Parents and grandparents want a toy that shows a child of four and up how a picture is built, line by line. The product is a talking, card-reading pen drawing robot for the table. The child shows it a printed card, 45 mm square, from the maker's existing set. It speaks, and draws the subject on A4 paper with an ordinary felt pen.

A child will bump and pull whatever reaches over the paper. That must do no damage, and the child must be able to put things right without tools. Parents want to turn the voice down.

The buyer moulds plastic toys on its own lines and buys in the rest. Its tools can have two moving side cores at most. Its hand-assembly line can't measure or tune each robot.

| Need | Target or limit |
|---|---|
| Volume | 50,000 a year |
| Picture | at least 80 × 80 mm |
| Line speed | at least 25 mm/s anywhere in the picture |
| Closed outlines | ends meet within 1 mm |
| Raised pen | at least 4 mm above the paper |
| Pens | 7 to 9 mm across, about 140 mm long, up to 10 g; changed by hand |
| Space in the shop box | 160 × 120 × 175 mm high; what reaches over the paper may be packed beside it |
| Mass | 600 g at most |
| Supply | rechargeable, 3.7 V; 3.5 W mean for 2 hours; charged by the maker's micro-B lead, plug body up to 10.6 × 8.5 mm |
| Use | indoors; falls from a table, 0.85 m |
| Standards | EN 71-1, EN IEC 62115 |
| Factory cost | 22 euros at most |

## Design

**A square in front of the body**

I measure from the body's axis, with the front at −y and heights from the table. The 80 mm picture lies from 110 to 190 mm in front, so the child sees it grow.

A gantry would need rails over the paper and would hide the picture. A two-link arm with a motor at its elbow carries about 41 g out there. With that arm straight ahead, the motor adds 0.40 N × 134 mm = 54 mN·m to whatever lifts the pen. I choose two driven arms whose forearms meet at the pen. Both motors stay in the body, and no wire runs along an arm.

The shoulders stand at (±17.5, −8). Arms are 99 mm long and forearms 114 mm. The farthest corner is 191 mm from the opposite shoulder, against 213 mm for straight links. Links a tenth shorter would be almost straight there, and the pen would lose its speed. Over the whole square the shoulders turn between 11 and 81 degrees outward, inside stops at 0 and 85.

**Lifting the arms, not the pen**

A lift motor at the pen would add about 87 mN·m at the far edge, and its wires would cross arms that have to come away. So a carrier with both shoulder motors hinges at the back of the body, at y 27. A third motor turns a cam with a 20 degree slope under a post on the carrier.

The moving weight makes about 85 mN·m at the hinge. A compression spring takes 4.7 N × 12 mm = 56 of this. To draw, the cam turns clear and the carrier floats on the pen, which presses with an estimated 0.12 to 0.18 N. The cam needs only about 2 of its motor's 34 mN·m; the spring is there for the pen's sake.

At the picture's near edge the raised tip is set 6 mm above the table. There it needs 6/137 rad = 2.5 degrees to come down, and the lower stop is at 3.

**Gears kept on one flank**

The cost limit speaks against geared motors with encoders. I use three identical 28 mm geared steppers, driven open loop. A half step of 0.088 degrees moves an elbow by 0.15 mm. Gear play would be much worse in a closed outline, so a torsion spring turns each arm outward with 12 to 17 mN·m.

The motor's worst case is turning inward: 17 mN·m of spring, about 0.09 N × 107 mm = 10 of pen drag, and a little friction. I estimate 29 of the available 34 mN·m. At 20 degrees a second the slowest place in the square still gives 0.349 × 99 × 0.797 = 27.5 mm/s.

Each arm finds its zero at a lever switch, so nobody sets it on the line.

**An arm that lets go**

A rigid arm would pass a child's pull into the gears. A snap joint wears and needs a firm push. I part each arm 62 mm from its shoulder and join the halves with magnets that pull about 11 N. Curved tongues in notches carry the drawing torque, so the magnets only hold the seats together, and a child can put them back by hand. But the tongues also pass a sideways push on to the gears. Whether the seats part before a tooth breaks has to be worked out before release; if not, the tongues need sloping flanks.

Loose strong magnets are a serious danger if swallowed. Each one is moulded in by a foot 7 mm wide behind a 5 mm face, and no glue holds it.

**Elbows and pen joint without sag**

Links are 10 × 6.6 mm, cored from below to a 2 mm top. They lie on three levels 7.1 mm apart: one forearm above its arm, the other below.

At each elbow a spring holds the forearm flat on an 8 mm washer with about 3 N, which resists 3 N × 4 mm = 12 N·mm of rocking. The hanging forearms and a 6 g pen need roughly 9 at each elbow. A 10 g pen adds 0.04 N × 114 mm / 2 = 2, which leaves little to spare. A cemented cap hides the screw.

A sleeve round the pen is fixed in the left forearm, and the right one turns on it. An M4 thumbscrew in a trapped nut presses the pen against the 10.2 mm bore, so one clamp takes the whole range without loose adapters.

**A body round a wide slot**

The arms leave through a slot 14 mm high, lined by a two-piece trim. A frame with a hollow spine carries the lift motor, the carrier and the leads. Above the arms a floor carries the main board. Its hanging walls keep fingers from switches and wires, and they also stop the carrier at 1.5 degrees up. In a fall, the cam's skirt lands on the motor's face after 0.2 mm and spares the shaft.

**Twenty-three mouldings**

At 50,000 a year injection moulding suits the shells, links and holders. ABS is tough, takes paint and can be cemented. The sliding cam is acetal, and the eye's window and light ring are polycarbonate. Shell parts and decks are mostly about 2 mm thick. Draft is 0.6 degrees on tall posts and 2 on the dome's wall.

The limit of two side cores shapes the shells. The dome spends them on the eye and the grille, so its buttons open upward along the main pull. The cup's shallow waist needs two half slides, which also form the knob's hole and the charging port. Frame and carrier take two each, for their hinge holes.

One inner arm serves both sides, and so does one elbow cap. That saves two tools.

**Cell, eye, voice and leads**

One 18650 cell holds 3.7 × 2.6 = 9.6 Wh, or 2.7 hours at 3.5 W. It weighs 48 g; three rechargeable AA cells would weigh about 80 g. A 14500 cell of 0.8 Ah would last under an hour.

A VGA camera looks out through a black funnel inside a ring of eight lamps. A card that fills half the picture's width gets 320/45 = 7 pixels per mm. The rear knob sets the volume and switches off, which also cuts the motors.

Leads to eight sockets climb the spine: three motors, three switches, supply and knob. Four more come from the head. Plugs are keyed, and those that would do harm if swapped must be of different kinds.

**Building and opening it**

- Motors, switches, wound springs and inner arms go on the carrier, which is then pinned to the frame.
- Cell, charging board and knob go in the cup, and the works follow from above.
- The floor and main board go on, and the body's leads are plugged in while the board is open.
- The head's leads are plugged in, and two 3 × 30 screws from below tie cup, floor and dome together.
- The owner sets the linkage on its magnets and clamps the pen.

**Check against the brief**

| Target | Verdict |
|---|---|
| 50,000 a year | moulding suits it; machine hours for 26 × 50,000 = 1.3 million mouldings, and assembly hours, have to be worked out |
| Picture 80 × 80 mm | met, all four corners |
| 25 mm/s | met by calculation, 27.5 at the worst corner, provided the motors keep step |
| Outlines within 1 mm | to be tested |
| Pen 4 mm clear | met by calculation, about 4.9 at the far edge after hub play, if set to 6 at the near edge |
| Pens 7 to 9 mm, 10 g | widths met: 9 mm passes the 10.2 mm bore, and at 7 mm the thumb knob stays 0.9 mm clear; grip, and sag with a 10 g pen, to be tested |
| Box | met: 141 × 103 × 155 mm with the inner arms straight ahead |
| 600 g | met by estimate, 450 to 500 g |
| 2 hours | met by calculation, 2.7 with a new cell |
| Micro-B plug | met; the recess is at least 12.2 mm wide and 9.2 high |
| Card reading, falls, bumps, EN 71-1, EN IEC 62115 | to be tested |
| 22 euros | not costed; open-loop motors and shared mouldings serve it, but parts, tools and labour must be added up before release |

These weak spots remain, and the motors' torque and the pen's height stay open:

- The shoulder motors have little torque to spare. Drag and friction must be measured on moulded parts; if they exceed my estimate by more than 5 mN·m, stronger motors are needed. A held arm loses steps until the next homing.
- The clamp presses a thin pen off the joint's axis. This bends the drawing by up to about 0.8 mm each way, but repeatably.
- The owner sets the pen's height by eye. A 6 mm gauge to put under the tip should be added; it isn't in the model yet.
- Charging at 0.6 A takes more than four hours.
- Replacing the cell means taking out the head, floor and works.

design.py (build123d, millimetres) builds the pieces and their assembly, and ends with product, the parts list, where each made piece names the folder of its shop programs. Its other words: bodies: what moves as one, the first standing still; joins: how the copies of a body hold; joints: a tree, each at 0 in the pose drawn; after: joints that move first; holds_by: the pair that keeps a setting, or hand, or load; flexible: thin and springy; stops: copies that meet at the end of a range; loops: pins that close a linkage; followers: pushed along until they touch; springs: their two ends; cables: drawn only; order: each copy with the way it comes from, and how far; show: about six seconds of the product at work; comes_out: pulls right out; beside: lies by the product; yearly: how many are made in a year; spec: the ratings, loads, sizes and flows of such a product; drives: what moves each axis; tools: tool points with their payload. Part 1 of 3:

FILE: design.py
"""Card-reading a five-bar pen plotter in a capsule body. The eye looks along -y; the robot's left is +x."""

import functools
import math

from build123d import *


WALL = 2  # shells and decks
THIN = 1.6  # webs and inner parts
RIB = 1.2
ROOT_R, THIN_ROOT_R, CORNER_R = WALL / 2, THIN / 2, 1.5  # inside corners: where walls, ribs and bosses stand on a deck or a web, and where they meet each other
DRAFT = 1
FINE_DRAFT = 0.75  # bosses and bores
LONG_DRAFT = 0.6  # tall posts, polished along the pull
SHUT_DRAFT = 3  # where the mould's halves shut on each other
PLAY = 0.1  # a side, between pieces that slip together
RUN = 0.15  # between greased mouldings that turn on each other
CRUSH = 0.2  # what ribs, corners and knurls stand over in a press fit, on the diameter
GLUE_PLAY = 0.06  # on the diameter
SHELL_PLAY = 0.3  # a side, between the large shells
BIG, BIG_L, TIE_L, SMALL, SMALL_L = 3, 10, 30, 2.2, 6.5  # the thread-forming screws
BIG_PILOT, BIG_CLEAR, BIG_BOSS, BIG_WELL = 2.3, 3.4, 6, 6.6
SMALL_PILOT, SMALL_CLEAR, SMALL_BOSS = 1.7, 2.5, 4.5

# Body
HEIGHT, HEAD_R, HEAD_LEAN = 154, 49, 2  # a ball on a cone
SEAM_Z, SEAM_GAP = 74.5, 0.1
PAD_D, PAD_T, PAD_HOLE, BOTTOM_Z = 72, 1, 4, 1.1
PLINTH_R, PLINTH_Z = 36.5, 2.2
BELLY = [(43.5, 5.6), (48.2, 12.5), (50.6, 22)]  # radius and height
WAIST = [(51.3, 32), (50.5, 41), (51.1, 50)]  # lower crease, hollow, upper crease
BASE_TOP_R = 50.1
BASE_ROOM = [(34, 3.2), (42, 7.2), (46.2, 13.5), (47.8, 22), (48.1, 30)]
BASE_MOUTH_R = 48.5
SLOT_LOW, SLOT_HIGH, SLOT_END = 63.5, 85.5, 15.5  # over the trim
SLOT_LOW_R, SLOT_HIGH_R = 9.5, 5
TRIM_W, TRIM_IN_R, TRIM_ROUND = 4, 46, 2.9
TRIM_TAB_R, TRIM_TAB_ANGLE, TRIM_TAB_Z = 42.5, 60, 57
TRIM_FLANGE_R, TRIM_LIP_H = 43.5, 2

# Eye, buttons, grille and knob
EYE_Z, EYE_D, WINDOW_D, WINDOW_PROUD = 110.5, 42, 35, 0.3
LAMPS, LAMP_R = 8, 19.2
EYE_PLATE, EYE_PLATE_T, LAMP_BOARD_T, LAMP_GAP = 28.4, 1.4, 0.8, 1.2  # from the body's axis
LAMP_BOARD_D, EYE_SCREW_X = 48, 24.5
HOOD_D, HOOD_FRONT, LENS_D = 32, 41.5, 7
WINDOW_LUGS = [(90, 3), (270, 4.5)]  # angle and width: it fits one way only
CAMERA_SEAT, CAMERA_SCREW_X, CAMERA_BOARD = 24.5, 9.5, (24, 14, 1)
BUTTON_PITCH, BUTTON_HOLE, BUTTON_D, BUTTON_PROUD = 16.5, 12.9, 11.2, 0.4
BUTTON_SEAT, BUTTON_FLANGE_D, BUTTON_FLANGE_T, BUTTON_KEY = 144.5, 14.6, 1.2, 2
BUTTON_PLAY = 0.3  # a cap rests on its switch, this far under its seat
BUTTON_BOARD, BUTTON_SCREWS = (45, 31), [(-14, 12), (14, 12), (0, -12)]
GRILLE_Z, GRILLE_D, GRILLE_HOLE, GRILLE_PITCH, GRILLE_RINGS = 113, 40, 1.5, 3.5, 4
DIMPLES, GROOVE_OUT, GROOVE_DEPTH = 28, 45, 0.4
SPEAKER_PLATE = 29  # from the body's axis
KNOB_Z, KNOB_D, KNOB_L, KNOB_ROUND = 62, 15, 13.5, 4.5
KNOB_WALL, KNOB_CORE_R, KNOB_CORE_END = 1.3, 0.75, 13.2  # the ring of coring between skirt and hub ends in a full round
POT_SEAT, POT_PANEL = 47.5, 2

# Linkage
ARM_Z, SHOULDER_X, SHOULDER_Y = 75, 17.5, -8
INNER_L, ARM_L, FOREARM_L = 62, 99, 114
LEFT_ANGLE, RIGHT_ANGLE, OUTER_ANGLE = 17, 56, 85  # outward from straight ahead
LINK_W, LINK_H, LINK_ROUND, LINK_GAP = 10, 6.6, 2.4, 0.5
POCKET_W, POCKET_PITCH = 4.4, 22  # coring under the links
COUPLING_D, COUPLING_H, COUPLING_ROUND = 15, 6.5, 3
TONGUE_W, TONGUE_R, TONGUE_H, TONGUE_LEAD = 9, 5.7, 2.6, 1
MAGNET_W, MAGNET_SUNK = 5, 0.1  # the seats meet, the magnets don't
MAGNET_H, MAGNET_FOOT = 4.5, (7, 2.5)  # moulded in by its wider foot, and magnetised after that; a pair pulls with 11 N
ELBOW_D, ELBOW_BLEND, CAP_D = 18, 4, 11
CAP_T, CAP_H, CAP_ROOM = 1.1, 2.2, 7.8
CAP_FLAT = 0.45  # the gate's stub stands on it, clear of the seat
POST_D, ELBOW_FLOOR, ELBOW_LAND_D, ELBOW_GIVE = 4.6, 2.4, 10.4, 0.2
WASHER_D, WASHER_HOLE, WASHER_T = 8, 2.7, 0.8  # DIN 9021 M2.5
# Each elbow's spring holds the forearm flat on its washer with 3 N: it takes 12 N mm to rock it, more than the lifted pen's weight or its drag gives.
ELBOW_WIRE, ELBOW_SPRING_D, ELBOW_COILS, ELBOW_FREE = 0.5, 7, 3, 9.8
COLLAR_D, COLLAR_ROUND, RING_STEP = 20, 3, 0.15
PEN_BORE, SLEEVE_D, SLEEVE_FLANGE_D, SLEEVE_FLANGE_T = 10.2, 12.2, 13.6, 1.2  # the clamp takes pens of 6.5 to 10, with no loose reducer for the thin ones
COLLAR_CORE_R, COLLAR_CORE, COLLAR_CORE_DEPTH = 8, (1.3, 4.4), 7  # coring in the two rings
CLAMP_ANGLE, CLAMP_Z, CLAMP_W, CLAMP_FACE = 40, 4.2, 12, 12.8  # the thumbscrew, from the left forearm's line
NUT_AF, NUT_T, NUT_AT, BOLT_D, BOLT_L, BOLT_HEAD = 7, 2.2, 8, 4, 14, 2.8  # ISO 4035 and ISO 4017, M4
THUMB_D, THUMB_H, THUMB_ROUND, THUMB_UNDER, FLUTES = 16, 7, 3, 2.2, 24
PEN_AF, PEN_L, PEN_NOSE, PEN_PLUG = 7.4, 137, 20, 7
PEN_LIFT, PEN_OFFSET = 6, 1.2  # above the table, and pressed to one side of its bore
CARD_W, CARD_R, CARD_T = 45, 9, 0.5
CARDS = [(52, -52, 14), (86, -5, -18), (119, -51, 39), (66, -153, 38)]  # x, y and angle
PAPER, PAPER_T, PAPER_AT = (210, 297), 0.1, (-4, -113, 3)  # ISO 216 A4; x, y and angle

# Works
HUB_D, HUB_TOP_D, BUSH_D = 9, 14, 12.6
DISC_R, DISC_Z, DISC_SKIRT = 43, 68, 4
MOTOR_Z, MOTOR_TURN = 57.2, 30  # the shoulder motors' ears; each is turned so that the inner ears pass
HINGE_Y, HINGE_Z, PIN_D, PIN_L, LUG_W, LUG_T = 27, 60.5, 3, 8, 8, 4
DECK_Z, DECK_R, DECK_HALF, DECK_RIB_H, DECK_RIB_KNEE = 30, 45, 32, 2.5, (-22, -30)
SPINE_HALF, SPINE_FRONT, SPINE_BACK, SPINE_WALL = 17.5, 22, 42.5, 2.2  # at the deck
SPINE_SCREWS, SPINE_WINDOW, SIDE_WINDOW = [(-12.2, 35.5), (12.2, 35.5)], (26, 6.4, 28.6), (9, 15, 30.5, 42)  # width, height and centre
WELLS, WELL_Z = [(-27, -9.5), (27, -9.5), (-20.5, 21.3), (20.5, 21.3)], 19.5
TIES, COLUMN_D, COLUMN_BORE, COLUMN_TOP, SPIGOT_D = [(-29.5, 28.5), (29.5, 28.5)], 8.5, 6.1, 2.5, 5.5  # two long screws tie cup, floor and dome together
NOTCH_X, DECK_NOTCH_Y, DISC_NOTCH_Y = 24, 22.5, 19  # deck and carrier pass the cup's columns
LIFT_Y, CAM_Z, CAM_R, CAM_TRACK, CAM_SLOPE, CAM_TOP = -23, 33, 7.3, 3.2, 20, 40
CAM_DOWN, CAM_HOME, CAM_PHASE, CAM_FINGER, CAM_SWITCH_TURN, FOLLOWER_D = -90, 25, 22, 12, 20, 3
LIFT_DOWN, LIFT_UP = -3, 1.5  # the carrier's stops
# The lift spring bears two thirds of the carrier's 85 N mm, which leaves 0.12 to 0.18 N on the pen, and it seats both hinge pins with 2 N.
LIFT_WIRE, LIFT_SPRING_D, LIFT_COILS, LIFT_FREE, LIFT_FITTED, LIFT_SPRING_Y = 0.6, 8, 6, 24, 14, 15
# Each torsion spring turns its arm outward with 12 to 17 N mm, more than drag and friction, and so keeps its motor's gears on one flank.
SPRING_WIRE, SPRING_R, SPRING_PITCH, SPRING_LEG = 0.5, 7, 0.55, 12.5
SPRING_WRAP, SPRING_WOUND = 1540, 305  # degrees, with the arm straight ahead
PEG_D, PEG_R, PEG_H, PARK_R, PARK_ANGLE = 2.2, 13, 2.4, 10, 83  # the spring's pegs; it waits wound up on one of them until its arm is on
TAIL_W, TAIL_R, TAIL_LUG, HOME_ALONG, HOME_Z = 3, 11, (2.7, 2.2), 9.5, 71  # each hub's tail trips its switch, and the lug under it meets the inner stop
STOP_ALONG, STOP_L, STOP_T, STOP_H, STOP_RIB = 21.5, 10, 3, 3.1, 13.5  # the arms' outer stops and their lugs
GUARD_Y, GUARD_MIDDLE, GUARD_FRONT, GUARD_END = -1.7, 6, (23.5, 33), (42.9, 19)  # walls that keep fingers from the switches and leads
FLOOR_Z, FLOOR_WINDOW, FLOOR_RIB_H, FLOOR_RIB_Y, SKIRT_Z = 82, (26, 8, 27.8), 4.4, 19, 71.5
SKIRT_ENDS = [(-42.7, 16.8), (42.7, 16.8)]  # beads that close the notch between skirt and guard
POSTS, POST_Z = [(-28, -19), (28, -19), (-22, 22), (22, 22)], 114.4  # the dome's bosses for the two holders
BOARD_T, MAIN_Z, MAIN_SCREWS = 1.6, 90, [(-37.5, -9), (37.5, -9), (-18.5, 19), (18.5, 19)]
MAIN_WINGS, MAIN_MIDDLE, MAIN_REST_X, MAIN_REST_D = (82, 25.6), (44, -24.5, 22.5), 12, 2.5
CHARGER_HALF, CHARGER_FRONT, CHARGER_BACK, CHARGER_SCREWS = 15, 19, 46.8, [(-11.3, 39), (11.3, 39)]
USB_HOLE, USB_RECESS, USB_FLOOR = (8.6, 3.6), (12.5, 9.5), 48.6  # USB micro-B socket and its plug's body, 10.6 x 8.5 at most
CELL_D, CELL_L, CELL_Y, CELL_Z, CRADLE_X, CELL_PAD, CELL_PAD_R = 18.6, 68, 6, 15.3, 14, (40, 12, 5), 3  # size 18650 with its protection board

# Bought units
CAN_D, CAN_H, CAN_OFFSET, EAR_PITCH, EAR_W, EAR_T, EAR_HOLE = 28, 19, 8, 35, 7, 0.8, 4.2
MOTOR_BOSS_D, MOTOR_BOSS_H, SHAFT_D, SHAFT_L, FLATS, FLATS_L, COVER_W, COVER_OUT = 9, 1.5, 5, 10, 3, 6, 14.6, 17
SWITCH, SWITCH_TOP, SWITCH_PITCH, SWITCH_HOLE, SWITCH_PRESSED = (12.8, 6.5, 5.8), 5, 6.5, 2, 6.1
LEVER_HINGE, LEVER_L, LEVER_W, LEVER_LIFT, SWITCH_TAG_PITCH = (-5.4, 5.3), 10.8, 3.2, 12.5, 5.08
SPEAKER_D, SPEAKER_H, SPEAKER_RIM, SPEAKER_GASKET, SPEAKER_TRAY, SPEAKER_CUP = 36, 5.5, 2.4, 0.7, 3, 16
TACT_W, TACT_H, TACT_BODY, TACT_BUTTON, TACT_TRAVEL = 6, 5, 3.5, 3.5, 0.25
POT_D, POT_DEPTH, POT_BUSH, POT_BUSH_L, POT_SHAFT, POT_L, POT_SPLINES, POT_SPLINE_L = 16.5, 14.5, 7, 7, 6, 15, 18, 7
POT_TAB_X, POT_TAB, SPLINE_DEPTH = 7.8, (0.9, 2.4, 1.5), 0.15
TRACK_LUGS, POWER_LUGS = (-5, 0, 5), (-4, 4)  # the potentiometer's: quiet end, wiper and loud end; its switch's two

UP = (Align.CENTER, Align.CENTER, Align.MIN)
DOWN = (Align.CENTER, Align.CENTER, Align.MAX)


def polar(r, angle):
    return Vector(r * math.cos(math.radians(angle)), r * math.sin(math.radians(angle)))


def lean(height, draft=DRAFT):
    return abs(height) * math.tan(math.radians(draft))


# Places that follow from the sizes
LEVEL = LINK_H + LINK_GAP
EYE = Plane((0, 0, EYE_Z), x_dir=(1, 0, 0), z_dir=(0, -1, 0))
GRILLE = Plane((0, 0, GRILLE_Z), x_dir=(-1, 0, 0), z_dir=(0, 1, 0))
POT = Plane((0, POT_SEAT, KNOB_Z), x_dir=(-1, 0, 0), z_dir=(0, 1, 0))
USB = Plane((0, 0, WELL_Z + BOARD_T + 1.3), x_dir=(-1, 0, 0), z_dir=(0, 1, 0))
LAMP_FACE = EYE_PLATE + EYE_PLATE_T + LAMP_BOARD_T
RING_BACK = LAMP_FACE + LAMP_GAP
BUTTON_BOARD_Z = BUTTON_SEAT - BUTTON_FLANGE_T - 0.5 - TACT_H
BUTTON_Z = BUTTON_SEAT - BUTTON_PLAY
ELBOW_FITTED = LINK_H - WALL + LINK_GAP
TIE_SEAT = FLOOR_Z - COLUMN_TOP
TIE_Z = TIE_SEAT + TIE_L - (BIG_L - WALL)  # where the dome stands on the floor's posts
TRIM_TABS = [polar(TRIM_TAB_R, side * TRIM_TAB_ANGLE - 90) for side in (-1, 1)]
SHOULDERS = [Pos(side * SHOULDER_X, SHOULDER_Y) for side in (1, -1)]
HEADINGS = [LEFT_ANGLE - 90, -RIGHT_ANGLE - 90]
ARMS = [at * Pos(0, 0, ARM_Z) * Rot(0, 0, heading) for at, heading in zip(SHOULDERS, HEADINGS)]
LEFT_ELBOW, RIGHT_ELBOW = [(arm * Pos(ARM_L, 0)).position for arm in ARMS]
SPAN = LEFT_ELBOW - RIGHT_ELBOW
PEN = RIGHT_ELBOW + SPAN / 2 + SPAN.normalized().cross(Vector(0, 0, 1)) * math.sqrt(FOREARM_L**2 - SPAN.length**2 / 4)
LEFT_FOREARM, RIGHT_FOREARM = [Pos(PEN) * Pos(0, 0, way * LEVEL) * Rot(0, 0, math.degrees(math.atan2((elbow - PEN).Y, (elbow - PEN).X))) for way, elbow in ((-1, LEFT_ELBOW), (1, RIGHT_ELBOW))]
CLAMP = Rot(0, 0, CLAMP_ANGLE - 180)  # from the left forearm to its thumbscrew
COLLAR_TOP = 2 * LEVEL - LINK_H / 2 - 0.6
RING_TOP = LINK_H / 2 + 0.5
SHOULDER_MOTORS = [at * Pos(0, 0, MOTOR_Z) * Rot(0, 0, 180 - side * MOTOR_TURN) for at, side in zip(SHOULDERS, (1, -1))]
LIFT_MOTOR = Pos(0, LIFT_Y, DECK_Z + EAR_T) * Rot(0, 0, 90)
EARS = [Pos(side * EAR_PITCH / 2, -CAN_OFFSET) for side in (-1, 1)]
HOME_X, HOME_Y = SHOULDER_X + TAIL_W / 2 + SWITCH_PRESSED, SHOULDER_Y + HOME_ALONG + LEVER_L / 2
SWITCHES = [Pos(HOME_X, HOME_Y, HOME_Z + SWITCH[2]) * Rot(0, 0, -90) * Rot(180, 0, 0), Pos(-HOME_X, HOME_Y, HOME_Z) * Rot(0, 0, -90),
            Location((0, LIFT_Y, DECK_Z + 1), CAM_SWITCH_TURN) * Pos(-CAM_FINGER - SWITCH_PRESSED + 0.1, 3.5) * Rot(0, 0, -90)]
SWITCH_PEGS = [Pos(side * SWITCH_PITCH / 2, 0) for side in (-1, 1)]
PEG_LEAD, PARK_LEAD = [math.degrees(math.acos((SPRING_R + SPRING_WIRE / 2 + PEG_D / 2) / r)) for r in (PEG_R, PARK_R)]  # from where a leg leaves the coil to its peg
SPRINGS = [at * Pos(0, 0, DISC_Z + SPRING_WIRE / 2) * Rot(0, 0, side * (PEG_LEAD + SPRING_WRAP) - 90) for at, side in zip(SHOULDERS, (1, -1))]
SPINE_AT_HINGE = SPINE_HALF - lean(HINGE_Z - DECK_Z)
LUG_X = SPINE_AT_HINGE + RUN
LIFT_SEAT = DISC_Z - WALL - LIFT_FITTED
REST_Z = MOTOR_Z - CAN_H - lean(HINGE_Y - WELLS[0][1] + BIG_BOSS / 2 + 0.5, -LIFT_DOWN)  # the motors' cans come down on two posts
GUARD_Z = DISC_Z + lean(HINGE_Y - GUARD_Y + RIB / 2, LIFT_UP)  # the carrier comes up against the guard
CAM_RISE = lean(CAM_R, CAM_SLOPE)
FOLLOWER_Z = CAM_TOP + polar(CAM_RISE, CAM_PHASE).Y + FOLLOWER_D / 2 / math.cos(math.radians(CAM_SLOPE))


def taper(d, root, tip, draft=FINE_DRAFT):
    """A round post or hole along z, d across at its tip and wider at its root."""
    plane = Plane((0, 0, root), x_dir=(1, 0, 0), z_dir=(0, 0, tip - root))
    if not draft:
        return Solid.make_cylinder(d / 2, abs(tip - root), plane)
    return Solid.make_cone(d / 2 + lean(tip - root, draft), d / 2, abs(tip - root), plane)


def pad(length, width, root, tip, draft=DRAFT, radius=0):
    """An oblong rib or pocket along z, to size at its root and narrower at its tip."""
    with BuildPart() as block:
        with BuildSketch():
            RectangleRounded(length, width, radius) if radius else Rectangle(length, width)
        extrude(amount=abs(tip - root), taper=draft)
    return block.part.solid().moved(Location((0, 0, root), (0 if tip > root else 180, 0, 0)))


def rib(a, b, root, tip, thick=RIB):
    """A drafted rib from a to b."""
    a, b = Vector(a), Vector(b)
    middle, run = (a + b) / 2, b - a
    wall = pad(math.hypot(run.X, run.Y), thick + 2 * lean(tip - root, FINE_DRAFT), root, tip, FINE_DRAFT)
    return wall.moved(Location((middle.X, middle.Y), math.degrees(math.atan2(run.Y, run.X))))


def turned(*points):
    """A solid of revolution about z through (radius, height) points."""
    with BuildPart() as ring:
        with BuildSketch(Plane.XZ):
            with BuildLine():
                Polyline(*points, close=True)
            make_face()
        revolve(axis=Axis.Z)
    return ring.part


def inside_corners(body):
    """The edges at which two faces of a body meet in a sharp inside corner."""
    normals = {}
    for face in body.faces():
        for edge in face.edges():
            normals.setdefault(edge, []).append(face.normal_at(edge @ 0.5))
    return [e for e, n in normals.items() if n[0].get_angle(n[-1]) > 10 and body.is_inside(e @ 0.5 + (n[0] - n[-1]).normalized() * 0.02)]


def roots(body, *heights):
    """The inside corners that lie level at these heights."""
    return [e for e in inside_corners(body) if any(all(abs((e @ t).Z - z) < 0.01 for t in (0, 0.5, 1)) for z in heights)]


def upright_corners(body):
    return [e for e in inside_corners(body) if abs((e @ 1).Z - (e @ 0).Z) > WALL]


def head_radius(z, inset=0):
    return (HEAD_R - inset) / math.cos(math.radians(HEAD_LEAN)) + lean(HEIGHT - HEAD_R - z, HEAD_LEAN)


def base_radius(z):
    return BASE_TOP_R + (WAIST[2][0] - BASE_TOP_R) * (SEAM_Z - z) / (SEAM_Z - WAIST[2][1])


def mouth_radius(z):
    return BASE_MOUTH_R + (BASE_ROOM[-1][0] - BASE_MOUTH_R) * (SEAM_Z - z) / (SEAM_Z - BASE_ROOM[-1][1])


@functools.cache
def head(inset=0, foot=SEAM_Z + SEAM_GAP):
    """The head's outer body, or the one that lies inset inside it."""
    centre = Vector(0, HEIGHT - HEAD_R)
    with BuildPart() as body:
        with BuildSketch(Plane.XZ):
            with BuildLine():
                crown = CenterArc(centre, HEAD_R - inset, HEAD_LEAN, 90 - HEAD_LEAN)
                Polyline(crown @ 1, (0, foot), (head_radius(foot, inset), foot), crown @ 0)
            make_face()
        revolve(axis=Axis.Z)
    return body.part


def head_from(plane, inset):
    """The same body as a piece that stands on plane sees it."""
    return plane.location.inverse() * head(inset)


@functools.cache
def slot(way, inset=0):
    """The arms' slot across the body: its upper (1) or lower (-1) half, over the trim or inset inside it."""
    edge, radius = (SLOT_HIGH, SLOT_HIGH_R) if way > 0 else (SLOT_LOW, SLOT_LOW_R)
    edge, start, end = edge - way * inset, SEAM_Z - way, SLOT_END - inset
    with BuildPart() as cut:
        with BuildSketch(Plane.YZ) as outline:
            with BuildLine():
                Polyline((-90, start), (end, start), (end - lean(edge - start, SHUT_DRAFT), edge), (-90, edge), close=True)
            make_face()
            fillet(outline.vertices().sort_by_distance((end, edge))[0], radius - inset)
        extrude(amount=90, both=True)
    return cut.part


def trim_seat(way):
    """The slot as a trim fills it, with play at its ends."""
    return Pos(0, -PLAY) * slot(way)


def trim_bead(way, seam_r, edge_r):
    """The rounded bead that lines one half of the slot."""
    seam, edge = SEAM_Z + way * SEAM_GAP, SLOT_HIGH if way > 0 else SLOT_LOW
    with BuildPart() as bead:
        add(turned((0, seam), (seam_r, seam), (edge_r, edge), (0, edge)))
        add(trim_seat(way), mode=Mode.INTERSECT)
        add(slot(way, TRIM_W), mode=Mode.SUBTRACT)
        mouth = [e for e in bead.edges() if math.hypot((e @ 0.5).X, (e @ 0.5).Y) > TRIM_IN_R + 3 and abs((e @ 0.5).Z - seam) > 0.01 and all(slot(way, TRIM_W - 0.1).is_inside(e @ t) for t in (0, 0.5, 1))]
        fillet(mouth, TRIM_ROUND)
        add(taper(2 * TRIM_IN_R, seam - way, edge), mode=Mode.SUBTRACT)
    return bead.part


# ---------------------------------------------------------------- base


@functools.cache
def base_room():
    with BuildPart() as room:
        with BuildSketch(Plane.XZ):
            with BuildLine():
                Spline(*BASE_ROOM, tangents=((1, 0), (0.01, 1)))
                Polyline(BASE_ROOM[-1], (mouth_radius(SEAM_Z + 1), SEAM_Z + 1), (0, SEAM_Z + 1), (0, BASE_ROOM[0][1]), BASE_ROOM[0])
            make_face()
        revolve(axis=Axis.Z)
    return room.part


def well_bore():
    return taper(BIG_WELL, BOTTOM_Z - 1, WELL_Z - THIN)


def column_bore():
    return taper(COLUMN_BORE, BOTTOM_Z - 1, TIE_SEAT, LONG_DRAFT)


def make_base_cup():
    with BuildPart() as skin:
        with BuildSketch(Plane.XZ):
            with BuildLine():
                Polyline(WAIST[2], (BASE_TOP_R, SEAM_Z), (0, SEAM_Z), (0, BOTTOM_Z), (PLINTH_R - 0.3, BOTTOM_Z), (PLINTH_R, PLINTH_Z))
                Spline((PLINTH_R, PLINTH_Z), *BELLY, WAIST[0], tangents=((1, 0.2), (0.03, 1)))
                ThreePointArc(*WAIST)
            make_face()
        revolve(axis=Axis.Z)
    with BuildPart() as inside:
        add(base_room())
        with Locations((0, POT_SEAT + 5)):
            add(pad(30, 10 + 2 * lean(KNOB_Z - POT_D / 2 - CELL_Z, FINE_DRAFT), CELL_Z, KNOB_Z + POT_D / 2 + 0.5, FINE_DRAFT), mode=Mode.SUBTRACT)  # flat seat for the potentiometer
        with Locations(*WELLS):
            add(taper(BIG_WELL + 2 * THIN - 0.4, BOTTOM_Z, WELL_Z + 1.2), mode=Mode.SUBTRACT)
        with Locations(*CHARGER_SCREWS):
            add(taper(SMALL_BOSS, BOTTOM_Z, WELL_Z), mode=Mode.SUBTRACT)
        add(rib((-6, CHARGER_FRONT + 1.5), (6, CHARGER_FRONT + 1.5), BOTTOM_Z, WELL_Z), mode=Mode.SUBTRACT)  # under the charging board
        for side, tab in zip((-1, 1), TRIM_TABS):
            add(rib((side * CRADLE_X, CELL_Y - 11), (side * CRADLE_X, CELL_Y + 11), BOTTOM_Z, CELL_Z - 3), mode=Mode.SUBTRACT)  # the cell's cradle
            for y in (CELL_Y - 3, CELL_Y + 3):  # buttresses at its ends
                add(rib((side * (CELL_L / 2 + 0.3), y), (side * BASE_TOP_R, y), BOTTOM_Z, CELL_Z - 1, 1), mode=Mode.SUBTRACT)
            with Locations(tab):  # a post for the trim, tied to the wall by a blade
                add(taper(SMALL_BOSS, BOTTOM_Z, TRIM_TAB_Z, LONG_DRAFT), mode=Mode.SUBTRACT)
            add(rib(tab, tab * 1.2, BOTTOM_Z, TRIM_TAB_Z - 0.5, 1), mode=Mode.SUBTRACT)
        for tie in map(Vector, TIES):  # a hollow column that carries the head, tied to the wall by a blade
            add([Pos(tie) * taper(COLUMN_D, BOTTOM_Z, FLOOR_Z, LONG_DRAFT), rib(tie, tie * 1.25, BOTTOM_Z, SKIRT_Z - 0.5, 1)], mode=Mode.SUBTRACT)
    with BuildPart() as cup:
        add(skin.part)
        add(inside.part, mode=Mode.SUBTRACT)
        add(slot(-1), mode=Mode.SUBTRACT)
        with Locations(*TIES):
            add([taper(COLUMN_D, SEAM_Z, FLOOR_Z, LONG_DRAFT), taper(SPIGOT_D - 0.3, FLOOR_Z, FLOOR_Z + THIN, 5)])
            chamfer([e for e in cup.edges().filter_by_position(Axis.Z, FLOOR_Z - 0.01, FLOOR_Z + 0.01) if e.radius > SPIGOT_D / 2 + 0.5], 0.3)  # clear of the round at the floor's skirt
            add([column_bore(), taper(BIG_CLEAR - 0.2, TIE_SEAT, FLOOR_Z + THIN)], mode=Mode.SUBTRACT)
        with Locations(*WELLS):
            add([well_bore(), taper(BIG_CLEAR, WELL_Z - THIN, WELL_Z), taper(BIG_BOSS + 2 * PLAY, WELL_Z + 2, WELL_Z, 8)], mode=Mode.SUBTRACT)
        with Locations(*CHARGER_SCREWS):
            add(taper(SMALL_PILOT - 0.2, WELL_Z, WELL_Z - 13), mode=Mode.SUBTRACT)
        with Locations(*TRIM_TABS):
            add(taper(SMALL_PILOT - 0.2, TRIM_TAB_Z, TRIM_TAB_Z - 13), mode=Mode.SUBTRACT)
        with Locations((0, CELL_Y, CELL_Z)):
            Cylinder(CELL_D / 2, 2 * CRADLE_X + 4, rotation=(0, 90, 0), mode=Mode.SUBTRACT)
        add(rear_openings(), mode=Mode.SUBTRACT)
    return cup.part


def rear_openings():
    """The knob's spot face, the holes for the potentiometer's bush and locating tab, and the charging port."""
    return [POT * taper(KNOB_D + 2.2, POT_PANEL + 3, POT_PANEL, 5), POT * taper(POT_BUSH + 0.3, POT_PANEL, -0.5, 0),
            POT * Pos(POT_TAB_X, 0) * pad(POT_TAB[0] + 0.4, POT_TAB[1] + 0.4, POT_PANEL, -0.5, 0),
            USB * pad(*USB_RECESS, USB_FLOOR + 3, USB_FLOOR, 3, 2), USB * pad(*USB_HOLE, USB_FLOOR, USB_FLOOR - 2, 0, 0.8)]


def make_foot_pad():
    with BuildPart() as foot:
        Cylinder(PAD_D / 2, PAD_T, align=UP)
        with Locations(*WELLS):  # the driver reaches the base screws, which stay captive
            Hole(PAD_HOLE / 2)
    return foot.part


def make_cell_pad():
    with BuildPart() as foam:
        with BuildSketch():
            RectangleRounded(*CELL_PAD[:2], CELL_PAD_R)
        extrude(amount=CELL_PAD[2])
    return foam.part


def make_lower_trim():
    lip, shelf = mouth_radius(TRIM_TAB_Z) - SHELL_PLAY, TRIM_TAB_Z + THIN
    hanger = turned((TRIM_TAB_R - 2.8, TRIM_TAB_Z), (lip - 0.2, TRIM_TAB_Z), (lip - PLAY, SLOT_LOW), (TRIM_IN_R, SLOT_LOW), (TRIM_IN_R - 0.4, shelf), (TRIM_TAB_R - 2.8, shelf))
    with BuildPart() as tabs:  # a lip inside the cup's wall, and two screw tabs
        add(turned((lip - THIN, SLOT_LOW), (lip + 0.05, SLOT_LOW), (lip, SLOT_LOW - TRIM_LIP_H), (lip - THIN, SLOT_LOW - TRIM_LIP_H)))
        split(bisect_by=Plane.XZ.offset(-4), keep=Keep.TOP)
        for tab in TRIM_TABS:
            add(hanger & rib(tab * 0.8, tab * 1.2, SLOT_LOW, TRIM_TAB_Z, 5.8))
        with Locations(*TRIM_TABS):
            add(taper(SMALL_CLEAR, TRIM_TAB_Z, shelf, 0), mode=Mode.SUBTRACT)
    with BuildPart() as trim:
        add(trim_bead(-1, base_radius(SEAM_Z), base_radius(SLOT_LOW)))
        add(tabs.part)
    return trim.part


def spine(inset=0, foot=DECK_Z):
    """The spine's outer body, or its room, which is open at the back."""
    with BuildPart() as tower:
        for z in (foot, FLOOR_Z - inset):
            half, front = SPINE_HALF - inset - lean(1) * (z - DECK_Z), SPINE_FRONT + inset + lean(1) * (z - DECK_Z)
            back = SPINE_BACK + 4 * inset - lean(1, SHUT_DRAFT) * (z - DECK_Z)
            with BuildSketch(Plane.XY.offset(z)):
                with Locations((0, (front + back) / 2)):
                    Rectangle(2 * half, back - front)
        loft(ruled=True)
    return tower.part


def spine_room():
    """The spine's hollow, with rounded corners, round two screw bosses that are joined fully to its side walls."""
    foot = DECK_Z - WALL - 1
    with BuildPart() as room:
        add(spine(SPINE_WALL, foot))
        for x, y in SPINE_SCREWS:
            with Locations((x + math.copysign(BIG_BOSS / 2, x), y)):
                add(pad(2 * BIG_BOSS, BIG_BOSS + 2 * lean(BIG_L, FINE_DRAFT), FLOOR_Z, FLOOR_Z - BIG_L, FINE_DRAFT, BIG_BOSS / 2), mode=Mode.SUBTRACT)
        rims = inside_corners(room.part)
        fillet([e for e in room.edges() if e not in rims and e.center().Z > foot + 1 and e.center().Y < SPINE_BACK], SPINE_WALL / 2)
    return room.part


def side_openings(side):
    """In each side wall of the spine: the hinge pin's bearing and a window for the cables."""
    wall = Plane((0, 0, 0), x_dir=(0, side, 0), z_dir=(side, 0, 0))
    width, height, y, z = SIDE_WINDOW
    return [wall * Pos(side * HINGE_Y, HINGE_Z) * taper(PIN_D + 0.12, SPINE_HALF + 1, SPINE_HALF - 3.5, 0), wall * Pos(side * y, z) * pad(width, height, SPINE_HALF + 1, SPINE_HALF - 3.5, 3, 2)]


def switch_pegs(place, root):
    """Two standoffs with hexagonal pegs, whose corners crush in a lever switch's holes, and whose tips pass right through it."""
    seat = min(place.position.Z, (place * Pos(0, 0, SWITCH[2])).position.Z)
    with BuildPart() as post:
        add(taper(3.6, root, seat))
        with BuildSketch(Plane.XY.offset(seat)):
            RegularPolygon((SWITCH_HOLE + CRUSH) / 2, 6)
        extrude(amount=3)
        add(taper(SWITCH_HOLE - 0.5, seat + 3, seat + SWITCH[2] + 0.7))
    return [Pos(p.X, p.Y) * post.part for p in ((place * peg).position for peg in SWITCH_PEGS)]


def column_notches(front):
    """Two rear corners, to be cut from a plan."""
    with BuildSketch() as corners:
        with Locations(*[(side * (NOTCH_X + DECK_R / 2), front + DECK_R / 2) for side in (-1, 1)]):
            RectangleRounded(DECK_R, DECK_R, 3)
    return corners.sketch


def spring_spigot(root, way):
    """A ring that centres the lift spring."""
    return Pos(0, LIFT_SPRING_Y) * (taper(LIFT_SPRING_D - 2 * LIFT_WIRE - 0.8, root, root + 3 * way, 3) - taper(4, root + 3 * way, root))


def make_frame():
    under = DECK_Z - WALL
    ears = [(LIFT_MOTOR * ear).position for ear in EARS]
    bosses = [*WELLS, *((p.X, p.Y) for p in ears)]
    with BuildPart() as frame:
        add([taper(2 * (DECK_R + BIG_BOSS), under, DECK_Z, 0), spine()])
        with Locations(*bosses):
            add(taper(BIG_BOSS, under, WELL_Z))
        for a, b in ((WELLS[0], WELLS[2]), (WELLS[1], WELLS[3]), (WELLS[2], WELLS[3])):
            add(rib(a, b, under, under - DECK_RIB_H))
        with BuildSketch(Plane.XY.offset(under - DECK_RIB_H)):  # a rib round the lift motor
            with BuildLine():
                FilletPolyline(WELLS[0], DECK_RIB_KNEE, bosses[4], radius=5)
                offset(amount=RIB / 2)
            make_face()
        extrude(amount=DECK_RIB_H, taper=-FINE_DRAFT)
        for side in (-1, 1):  # braces from the spine to the front bosses
            add(rib((side * (SPINE_HALF - 4), SPINE_FRONT + 1), (side * WELLS[1][0], WELLS[1][1]), DECK_Z, DECK_Z + 3, THIN))
        with Locations(*WELLS[:2]):  # the carrier's down stops
            add(taper(BIG_BOSS, DECK_Z, REST_Z))
        with Locations((0, LIFT_SPRING_Y)):  # the lift spring's post
            add(taper(LIFT_SPRING_D + 0.4, DECK_Z, LIFT_SEAT))
        fillet(upright_corners(frame.part), CORNER_R)
        fillet(roots(frame.part, under, DECK_Z), ROOT_R)
        with BuildSketch(Plane.XY.offset(WELL_Z)) as deck:
            Circle(DECK_R)
            Rectangle(2 * DECK_HALF, 2 * DECK_R, mode=Mode.INTERSECT)
            fillet(deck.vertices(), 5)
            add(column_notches(DECK_NOTCH_Y), mode=Mode.SUBTRACT)
            with Locations(Pos(0, LIFT_Y) * Rot(0, 0, 90) * Pos(0, -CAN_OFFSET)):  # the lift motor hangs through the deck
                Circle(CAN_D / 2 + 2 * PLAY, mode=Mode.SUBTRACT)
                Rectangle(COVER_W + 1, 2 * CAN_D, align=(Align.CENTER, Align.MAX), mode=Mode.SUBTRACT)
        extrude(amount=FLOOR_Z, mode=Mode.INTERSECT)
        add(spine(0, under))  # its back corners stand out over the deck's edge
        add(spine_room(), mode=Mode.SUBTRACT)
        add(switch_pegs(SWITCHES[2], DECK_Z))
        with Locations(*WELLS[:2]):
            add(taper(BIG_CLEAR, REST_Z, DECK_Z), mode=Mode.SUBTRACT)
        with Locations((0, LIFT_SPRING_Y)):
            add(taper(LIFT_SPRING_D - 2.8, under, LIFT_SEAT - THIN), mode=Mode.SUBTRACT)
        add(spring_spigot(LIFT_SEAT, 1))
        with Locations(*WELLS):
            add(taper(BIG_PILOT, WELL_Z, DECK_Z), mode=Mode.SUBTRACT)
        with Locations(*bosses[4:]):
            add(taper(BIG_PILOT, DECK_Z, WELL_Z), mode=Mode.SUBTRACT)
        with BuildSketch(Plane.XY.offset(FLOOR_Z)):  # the leads are laid into the window from behind
            with Locations((0, SPINE_WINDOW[2])):
                RectangleRounded(*SPINE_WINDOW[:2], 1.5)
                Rectangle(2 * SPINE_SCREWS[1][0] - BIG_BOSS - 1, SPINE_BACK, align=(Align.CENTER, Align.MIN))
        extrude(amount=-1.5 * SPINE_WALL, mode=Mode.SUBTRACT)
        with Locations(*SPINE_SCREWS):
            add(taper(BIG_PILOT, FLOOR_Z, FLOOR_Z - BIG_L), mode=Mode.SUBTRACT)
        add(side_openings(-1) + side_openings(1), mode=Mode.SUBTRACT)
    return frame.part


# ---------------------------------------------------------------- drive


def shaft_socket(face):
    """The bore for a stepper's shaft, whose ears lie at face: round, then two flats with ribs that crush on the shaft's."""
    step = face + SHAFT_L - FLATS_L
    with BuildPart() as socket:
        add([taper(SHAFT_D + 0.04, face, face + SHAFT_L + 0.3, 0), taper(SHAFT_D + 0.3, face, step - 0.5, SHUT_DRAFT)])
        with Locations(*[(0, side * (FLATS + PLAY + SHAFT_D) / 2, step) for side in (-1, 1)]):
            Box(2 * SHAFT_D, SHAFT_D, SHAFT_L, align=UP, mode=Mode.SUBTRACT)
        chamfer([e for e in socket.edges().filter_by(Axis.X) if abs(e.center().Z - step) < 0.01], 0.4)
        with GridLocations(2.4, FLATS - CRUSH + 1, 2, 2):
            add([taper(1, step + 2, face + SHAFT_L + 1, 0), taper(0.45, step + 2, step + 1, 15)], mode=Mode.SUBTRACT)
    return socket.part


def lug_hole(side):
    return Plane((0, HINGE_Y, HINGE_Z), z_dir=(side, 0, 0)) * taper(PIN_D - 0.05, LUG_X + LUG_T + 1, LUG_X - 0.15, 0)


def arm_stop():
    """A buttress that runs back along y from its round nose."""
    with BuildPart() as stop:
        for z, length, thick in ((DISC_Z, STOP_L, STOP_T), (DISC_Z + STOP_H, STOP_T + 2, STOP_T - 2 * lean(STOP_H))):
            with BuildSketch(Plane.XY.offset(z)):
                with Locations((0, (length - thick) / 2)):
                    SlotOverall(length, thick, rotation=90)
        loft(ruled=True)
    return stop.part


def make_carrier():
    under, bush_top = DISC_Z - WALL, ARM_Z - LINK_H / 2
    ears = [[(motor * ear).position for ear in EARS] for motor in SHOULDER_MOTORS]
    follower = (0, LIFT_Y - CAM_R)
    with BuildPart() as carrier:
        add(taper(2 * DISC_R, DISC_Z - DISC_SKIRT, DISC_Z, DRAFT))
        fillet(carrier.edges().sort_by(Axis.Z)[-1], 1.2)
        add(taper(2 * (DISC_R - THIN), DISC_Z - DISC_SKIRT, under, DRAFT), mode=Mode.SUBTRACT)
        with BuildSketch(Plane.XY.offset(DISC_Z)):  # it forks round the spine, between the cup's columns
            with Locations((0, SPINE_FRONT - 0.5)):
                Rectangle(2 * LUG_X + 1, DISC_R, align=(Align.CENTER, Align.MIN))
            with Locations((0, HINGE_Y + LUG_W / 2)):
                Rectangle(2 * DISC_R, DISC_R, align=(Align.CENTER, Align.MIN))
            add(column_notches(DISC_NOTCH_Y))
        extrude(amount=-DISC_SKIRT, mode=Mode.SUBTRACT)
        for side, shoulder, pair in zip((1, -1), SHOULDERS, ears):
            with Locations((side * (LUG_X + LUG_T / 2), HINGE_Y)):
                add(pad(LUG_T + 2 * lean(DISC_Z - HINGE_Z), LUG_W, DISC_Z, HINGE_Z - LUG_W / 2))
            with Locations(shoulder):
                add([taper(BUSH_D, under, MOTOR_Z), taper(BUSH_D, DISC_Z, bush_top)])
            for ear in pair:
                with Locations((ear.X, ear.Y)):
                    add(taper(BIG_BOSS, under, MOTOR_Z))
                add(rib(shoulder.position, ear, under, under - 4))
            add(rib(shoulder.position, (side * (LUG_X + LUG_T / 2), HINGE_Y), under, under - 7))
            add(rib(shoulder.position, follower, under, under - 4))
        add(spring_spigot(under, -1))
        with Locations(follower):  # the post that rides on the cam
            add(taper(FOLLOWER_D, under, FOLLOWER_Z, DRAFT))
            with Locations((0, 0, FOLLOWER_Z)):
                Sphere(FOLLOWER_D / 2 - 0.01)
        for angle, span in ((0, 18), (90, 12)):  # its gussets, right down to the ball: the post bears 150 N
            for z, width, thick in ((under, span, THIN + 0.3), (FOLLOWER_Z + 0.2, 2.4, THIN - 0.2)):
                with BuildSketch(Plane.XY.offset(z)):
                    with Locations(follower):
                        Rectangle(width, thick, rotation=angle)
            loft(ruled=True)
        for side, shoulder, switch, spring in zip((1, -1), SHOULDERS, SWITCHES, SPRINGS):
            add(switch_pegs(switch, DISC_Z))
            inner_y = SHOULDER_Y + TAIL_R - TAIL_LUG[0] / 2
            add(rib((side * (SHOULDER_X + TAIL_W / 2 - PLAY), inner_y), (side * HOME_X, inner_y), DISC_Z, HOME_Z, TAIL_LUG[0] - 0.5))  # the arm's inner stop
            nose = (shoulder * Rot(0, 0, side * OUTER_ANGLE - 90) * Pos(STOP_ALONG, side * (POCKET_W + STOP_T) / 2)).position
            add([Pos(nose.X, nose.Y) * arm_stop(), rib((nose.X, -STOP_RIB), (nose.X, STOP_RIB), under, under - 4, THIN)])  # its outer stop, with a rib
            anchor = (spring * Pos(polar(PEG_R, side * PEG_LEAD))).position
            with Locations((anchor.X, anchor.Y), shoulder.position + polar(PARK_R, side * (PARK_ANGLE + PEG_LEAD - PARK_LEAD) - 90)):  # for the spring's two legs
                add(taper(PEG_D, DISC_Z, bush_top - 0.3))
            add(lug_hole(side), mode=Mode.SUBTRACT)
        with Locations(*SHOULDERS):
            add([taper(MOTOR_BOSS_D + PLAY, bush_top, MOTOR_Z), taper(MOTOR_BOSS_D, bush_top, bush_top - 0.6, 45)], mode=Mode.SUBTRACT)
        with Locations(*[(ear.X, ear.Y) for pair in ears for ear in pair]):
            add(taper(BIG_PILOT, MOTOR_Z, DISC_Z - 0.95), mode=Mode.SUBTRACT)
    return carrier.part


def cam_slope():
    """The plane of the cam's track; with the pen up, the follower stands past the middle of the slope."""
    return Plane(Location((0, 0, CAM_TOP), CAM_PHASE) * Rot(0, CAM_SLOPE, 0))


def make_lift_cam():
    face = DECK_Z + EAR_T
    with BuildPart() as cam:
        add(taper(2 * CAM_R + CAM_TRACK, CAM_Z, CAM_TOP + 4))
        split(bisect_by=cam_slope(), keep=Keep.BOTTOM)
        add(taper(2 * CAM_R - CAM_TRACK, CAM_TOP + 4, CAM_Z + THIN), mode=Mode.SUBTRACT)
        add(taper(SHAFT_D + 3, CAM_Z, face + SHAFT_L + 0.3 + RIB))
        add(taper(2 * CAM_R + THIN, CAM_Z, face + 0.2) - taper(2 * CAM_R - THIN, face + 0.2, CAM_Z))  # in a fall this skirt lands on the motor's face and spares its shaft
        with BuildSketch(Plane.XY.offset(CAM_Z)):  # the finger that trips the home switch
            with PolarLocations(CAM_FINGER - 3, 1, 180 + CAM_SWITCH_TURN - CAM_HOME):
                SlotOverall(6, 4)
        extrude(amount=2.5)
        add(shaft_socket(face), mode=Mode.SUBTRACT)
    return cam.part


def torsion_spring(angle):
    """Wound right-handed, as it sits with its arm so far out."""
    rise = SPRING_PITCH * (SPRING_WRAP - angle) / 360
    with BuildPart() as spring:
        with BuildLine() as wire:
            coil = Helix(SPRING_PITCH, rise, SPRING_R)
            Line(coil @ 0 - coil % 0 * SPRING_LEG, coil @ 0)
            Line(coil @ 1, coil @ 1 + coil % 1 * SPRING_LEG)
        with BuildSketch(Plane(coil @ 0 - coil % 0 * SPRING_LEG, z_dir=coil % 0)):
            Circle(SPRING_WIRE / 2)
        sweep(path=wire.wire(), is_frenet=True)
    return spring.part


def make_left_torsion_spring():
    return mirror(torsion_spring(LEFT_ANGLE), Plane.XZ)


def make_right_torsion_spring():
    return torsion_spring(RIGHT_ANGLE)


def coil_spring(d, wire, length):
    with BuildPart() as spring:
        Cylinder(d / 2, length, align=UP)
        Hole(d / 2 - wire)
    return spring.part


def make_lift_spring():
    return coil_spring(LIFT_SPRING_D, LIFT_WIRE, LIFT_FITTED)


def make_elbow_spring():
    return coil_spring(ELBOW_SPRING_D, ELBOW_WIRE, ELBOW_FITTED)


# ---------------------------------------------------------------- linkage


def link(start, end, elbow=False):
    """A rounded bar along x, which may blend into an elbow's hub at its end."""
    with BuildPart() as bar:
        with BuildSketch() as plan:
            with Locations(((start + end) / 2, 0)):
                Rectangle(end - start, LINK_W)
            if elbow:
                with Locations((end, 0)):
                    Circle(ELBOW_D / 2)
                fillet([v for v in plan.vertices() if start + 1 < v.X < end], ELBOW_BLEND)
        extrude(amount=LINK_H / 2, both=True)
        rim = [e for e in bar.edges() if abs(e.center().Z) > 1 and (e.geom_type != GeomType.LINE or abs((e % 0).X) > 0.5)]
        fillet(rim, LINK_ROUND)
    return bar.part


def pockets(start, end):
    """The coring under a bar, with cross ribs between."""
    count = max(round((end - start) / POCKET_PITCH), 1)
    step = (end - start + RIB) / count
    return [Pos(start + (k + 0.5) * step - RIB / 2, 0) * pad(step - RIB, POCKET_W, -LINK_H / 2, LINK_H / 2 - WALL, DRAFT, 1.5) for k in range(count)]


def coupling_tongue():
    """An arc on the seat's rim, with a lead-in on its flanks and its inside."""
    outer = COUPLING_D / 2 + 1
    with BuildPart() as tongue:
        add(turned((TONGUE_R, 0), (outer, 0), (outer, TONGUE_H), (TONGUE_R + TONGUE_LEAD, TONGUE_H), (TONGUE_R, TONGUE_H - TONGUE_LEAD)))
        with BuildSketch(Plane.YZ) as flanks:
            Rectangle(TONGUE_W, TONGUE_H, align=(Align.CENTER, Align.MIN))
            chamfer(flanks.vertices().group_by(Axis.Y)[-1], TONGUE_LEAD)
        extrude(amount=-outer, mode=Mode.INTERSECT)
    return tongue.part

def coupling_notch():
    """It takes the other half's tongue, and its mouth is flared."""
    inner, outer, half, floor, flare = TONGUE_R - PLAY, COUPLING_D / 2 + 2, (TONGUE_W + RUN) / 2, -TONGUE_H - 0.2, TONGUE_LEAD / 2
    with BuildPart() as notch:
        add(turned((inner - flare, 0), (outer, 0), (outer, floor), (inner, floor), (inner, -flare)))
        with BuildSketch(Plane.YZ):
            Polygon((-half - flare, 0), (-half, -flare), (-half, floor), (half, floor), (half, -flare), (half + flare, 0), align=None)
        extrude(amount=outer, mode=Mode.INTERSECT)
    return notch.part


def coupling():
    """Half a coupling, on a bar that comes from -x: the seat round its magnet, a tongue for the other half and a notch for its tongue."""
    with BuildPart() as half:
        add(taper(COUPLING_D - 2 * lean(COUPLING_H), 0, -COUPLING_H, DRAFT))
        fillet(half.edges().sort_by(Axis.Z)[0], COUPLING_ROUND)
        add(coupling_tongue())
        add([coupling_notch(), make_magnet(), pad(MAGNET_W, MAGNET_W, 0, -MAGNET_SUNK, 0)], mode=Mode.SUBTRACT)
        for angle, width, depth in ((0, 3.6, MAGNET_H - 0.5), (90, 1.4, 1)):  # left by the blades that centre the magnet in the mould
            with PolarLocations(MAGNET_W / 2, 2, angle):
                add(pad(2 * RIB, width, 0, -depth), mode=Mode.SUBTRACT)
    return half.part


def coupling_relief():
    """Where the other half sits over the bar's end, which slopes to lead it in."""
    return taper(COUPLING_D + 2 * PLAY, COUPLING_H, 0, 15)


def make_inner_arm():
    foot, under = MOTOR_Z + MOTOR_BOSS_H + 0.5 - ARM_Z, -LINK_H / 2
    with BuildPart() as arm:
        add(link(0, INNER_L - TONGUE_R + 0.3))
        add([taper(HUB_TOP_D, 0, LINK_H / 2), taper(HUB_TOP_D, 0, under), taper(HUB_D, under, foot)])
        chamfer(arm.edges().sort_by(Axis.Z)[0], 0.4)
        with Locations((-TAIL_R / 2, 0)):  # the tail and its lug
            add([pad(TAIL_R, TAIL_W, 0, LINK_H / 2), pad(TAIL_R, TAIL_W, 0, under)])
        with Locations((lean(under) + TAIL_LUG[0] / 2 - TAIL_R, 0)):
            add(pad(TAIL_LUG[0], TAIL_W - 2 * lean(under), under, under - TAIL_LUG[1]))
        with Locations((INNER_L, 0)):
            add(coupling_relief(), mode=Mode.SUBTRACT)
            add(coupling())
        add(pockets(PEG_R + PEG_D / 2 + 0.2, INNER_L - COUPLING_D / 2 - 0.3), mode=Mode.SUBTRACT)
        with Locations(((BUSH_D / 2 + PEG_R - PEG_D / 2) / 2, 0)):
            add(taper(POCKET_W, under, LINK_H / 2 - WALL, DRAFT), mode=Mode.SUBTRACT)
        with Locations((STOP_ALONG, 0)):  # the lug that meets the carrier's outer stop
            add(pad(STOP_T + 1.4, POCKET_W + 2 * lean(LINK_H - WALL + STOP_H / 2), LINK_H / 2 - WALL, under - STOP_H))
        with Locations((PEG_R, 0)):  # the spring's peg, with a lead-in
            add([taper(PEG_D, under, under - PEG_H, 0), taper(PEG_D - 1, under - PEG_H, under - PEG_H - 0.5, 45)])
        add(shaft_socket(MOTOR_Z - ARM_Z), mode=Mode.SUBTRACT)
        add([taper(HUB_D - 0.5, LINK_H, under + WALL + 0.5), taper(HUB_D - 2 * WALL, 0, MOTOR_Z + SHAFT_L + WALL - ARM_Z)], mode=Mode.SUBTRACT)
    return arm.part


def outer_arm(way):
    """From the coupling's cap to the elbow, whose post points up (1) or down (-1)."""
    length, face = ARM_L - INNER_L, way * LINK_H / 2
    floor, land, tip = way * WALL - face, face + way * (LINK_GAP - ELBOW_GIVE), face + way * (LINK_GAP + ELBOW_FLOOR)
    with BuildPart() as arm:
        add(link(TONGUE_R - 0.3, length, elbow=True))
        with Locations(Rot(0, 180, 0)):
            add(coupling_relief(), mode=Mode.SUBTRACT)
            add(coupling())
        add(pockets(COUPLING_D / 2 + 1.9, length - ELBOW_D / 2 + 1.5), mode=Mode.SUBTRACT)
        with Locations((length, 0)):
            add(taper(ELBOW_LAND_D + 2.4, face, land, 0))  # the land that stops a forearm which is forced against its spring
            add(taper(ELBOW_LAND_D, land, floor), mode=Mode.SUBTRACT)
            add([taper(ELBOW_SPRING_D - 2 * ELBOW_WIRE - 0.6, floor, face), taper(POST_D, face, tip, 0)])
            add(taper(SMALL_PILOT, tip, floor), mode=Mode.SUBTRACT)
    return arm.part


def make_left_outer_arm():
    return outer_arm(-1)


def make_right_outer_arm():
    return outer_arm(1)


def forearm(way):
    """From the pen's axis to the elbow's eye, whose cap lies on top (1) or underneath (-1)."""
    face, floor = way * LINK_H / 2, way * (ELBOW_FLOOR - LINK_H / 2)
    with BuildPart() as bar:
        add(link(COLLAR_D / 2 - 3.5, FOREARM_L, elbow=True))
        add(pockets(COLLAR_D / 2 + 0.3, FOREARM_L - ELBOW_D / 2 + 1.5), mode=Mode.SUBTRACT)
        with Locations((FOREARM_L, 0)):
            add([taper(CAP_D, face, face - way * CAP_H, 0), taper(WASHER_D + 1.6, face, floor)], mode=Mode.SUBTRACT)  # the cap's seat, and room for the washer
            add([taper(POST_D + RUN, face, -face, 0), taper(POST_D, -face, way * 0.4 - face, 45)], mode=Mode.SUBTRACT)
    return bar.part


def make_right_forearm():
    with BuildPart() as arm:
        add([taper(COLLAR_D - 2 * lean(RING_TOP), 0, RING_TOP, DRAFT), taper(COLLAR_D - 2 * (RING_STEP + lean(RING_TOP)), 0, -RING_TOP, DRAFT)])
        fillet(arm.edges().sort_by(Axis.Z)[-1], COLLAR_ROUND)
        fillet(arm.edges().sort_by(Axis.Z)[0], 0.4)
        add(forearm(1))
        add([Pos(0, 0, 0.3 - 2 * LEVEL) * sleeve_seat(-RUN - 2 * lean(0.3)), taper(SLEEVE_FLANGE_D + 0.8, RING_TOP, RING_TOP - SLEEVE_FLANGE_T - 0.3, SHUT_DRAFT)], mode=Mode.SUBTRACT)
        with PolarLocations(COLLAR_CORE_R, 6):
            add(pad(*COLLAR_CORE, -RING_TOP, 1, DRAFT, 0.6), mode=Mode.SUBTRACT)
    return arm.part


def sleeve_seat(less=0):
    return taper(SLEEVE_D - less, 2 * LEVEL + RING_TOP - SLEEVE_FLANGE_T - 0.2, 0, FINE_DRAFT)


def sleeve_key(more=0):
    """It lines the sleeve's hole up with the thumbscrew."""
    return Pos(0, SLEEVE_D / 2) * pad(2 + 2 * more, 1.4 + 10 * more, 0, 1.2 + more, SHUT_DRAFT)


def clamp_hole():
    return Plane((0, 0, CLAMP_Z), z_dir=(1, 0, 0)) * taper(BOLT_D + 0.3, CLAMP_FACE + 1, PEN_BORE / 2 - 1, FINE_DRAFT)


def make_left_forearm():
    """The thumbscrew's axis is x."""
    low = -LINK_H / 2 - 0.5
    with BuildPart() as arm:
        add([taper(COLLAR_D - 2 * lean(COLLAR_TOP, FINE_DRAFT), 0, COLLAR_TOP), taper(COLLAR_D - 2 * lean(low), 0, low, DRAFT)])
        fillet(arm.edges().sort_by(Axis.Z)[0], COLLAR_ROUND)
        with Locations((CLAMP_FACE - 4, 0)):  # the nut's housing
            add([pad(8, CLAMP_W, 0, COLLAR_TOP, FINE_DRAFT, 1.5), pad(8, CLAMP_W, 0, -2, FINE_DRAFT, 1.5)])
        with Locations(CLAMP.inverse()):
            add(forearm(-1))
        add([sleeve_seat(-GLUE_PLAY), taper(PEN_BORE + 0.6, low, 0, DRAFT), taper(SLEEVE_D, COLLAR_TOP, COLLAR_TOP - 0.5, 45)], mode=Mode.SUBTRACT)
        add(sleeve_key())
        with Locations((NUT_AT + NUT_T / 2 - PLAY, 0)):
            add(pad(NUT_T + 0.4, NUT_AF + 0.5, COLLAR_TOP, CLAMP_Z - NUT_AF * 0.585, FINE_DRAFT, 0.4), mode=Mode.SUBTRACT)
        with PolarLocations(COLLAR_CORE_R, 5, 66, 285):
            add(pad(*COLLAR_CORE, COLLAR_TOP, COLLAR_TOP - COLLAR_CORE_DEPTH, FINE_DRAFT, 0.6), mode=Mode.SUBTRACT)
        add(clamp_hole(), mode=Mode.SUBTRACT)
    return arm.part


def make_pen_sleeve():
    top = 2 * LEVEL + RING_TOP - 0.2
    with BuildPart() as sleeve:
        add([sleeve_seat(), taper(SLEEVE_FLANGE_D, top - SLEEVE_FLANGE_T, top, 0)])
        chamfer(sleeve.edges().sort_by(Axis.Z)[0], 0.3)
        with Locations(Rot(0, 0, 180)):
            add([taper(PEN_BORE, top, 0), taper(PEN_BORE, top, top - 0.7, 45)], mode=Mode.SUBTRACT)
        add([clamp_hole(), sleeve_key(PLAY)], mode=Mode.SUBTRACT)
    return sleeve.part


def make_elbow_cap():
    """Cemented in for good, so that a child can't get at the screw."""
    with BuildPart() as cap:
        Cylinder((CAP_D - PLAY) / 2, CAP_H, align=UP)
        chamfer(cap.edges().sort_by(Axis.Z)[-1], 0.3)
        split(bisect_by=Plane.YZ.offset((CAP_D - PLAY) / 2 - CAP_FLAT), keep=Keep.BOTTOM)
        add(taper(CAP_ROOM, 0, CAP_H - CAP_T), mode=Mode.SUBTRACT)
    return cap.part


def make_thumb_knob():
    """Moulded over the bolt's head, whose underside is z = 0."""
    with BuildPart() as knob:
        with Locations((0, 0, -THUMB_UNDER)):
            Cylinder(THUMB_D / 2, THUMB_H, align=UP)
        fillet(knob.edges().filter_by(GeomType.CIRCLE), THUMB_ROUND)
        with Locations((0, 0, THUMB_H - THUMB_UNDER + 30 - 0.5)):
            Sphere(30, mode=Mode.SUBTRACT)  # the dished face
        with PolarLocations(THUMB_D / 2 + 1.9, FLUTES, 180 / FLUTES):  # a faint grip
            Cylinder(2, 2 * THUMB_H, mode=Mode.SUBTRACT)
        add(make_clamp_bolt(), mode=Mode.SUBTRACT)
        with PolarLocations(NUT_AF / 2 + 1.6, 6, 30):  # coring underneath
            add(pad(1.2, 3, -THUMB_UNDER, BOLT_HEAD - 0.5, DRAFT, 0.5), mode=Mode.SUBTRACT)
    return knob.part


# ---------------------------------------------------------------- head


def grille_openings():
    """The holes along y, and the dimples and groove round them."""
    spots = [Vector(0, 0)] + [polar(ring * GRILLE_PITCH, 60 * k / ring + 90) for ring in range(1, GRILLE_RINGS + 1) for k in range(6 * ring)]
    holes = [GRILLE * Pos(spot) * taper(GRILLE_HOLE, HEAD_R + 2, HEAD_R - 11, FINE_DRAFT) for spot in spots]
    with BuildPart() as marks:
        with Locations(Plane((0, 0, HEIGHT - HEAD_R), x_dir=(1, 0, 0), z_dir=(0, GROOVE_OUT, GRILLE_Z + HEAD_R - HEIGHT))):
            add(turned((GRILLE_D / 2 - 0.9, GROOVE_OUT - 2), (GRILLE_D / 2 + 5, GROOVE_OUT + 6), (GRILLE_D / 2 - 0.9, GROOVE_OUT + 6)))
        with Locations(GRILLE):
            with PolarLocations(GRILLE_D / 2 - 2.9, DIMPLES):
                add(taper(1.1, 55, 36))
        add(head(GROOVE_DEPTH), mode=Mode.SUBTRACT)
    return holes, marks.solids()


def eye_opening():
    return EYE * taper(EYE_D, HEAD_R + 2, HEAD_R - 14)


def button_bore():
    return taper(BUTTON_HOLE, BUTTON_SEAT - 1, HEIGHT + 1)


def dome_pilots():
    """The place and the mouth's height of each large screw's hole, which is cored right up to the dome's wall."""
    mouths = [(post, POST_Z + THIN) for post in POSTS] + [(tie, TIE_Z) for tie in TIES]
    return [(spot, z, HEIGHT - HEAD_R + math.sqrt((HEAD_R - WALL - 0.5) ** 2 - Vector(spot).length ** 2)) for spot, z in mouths]
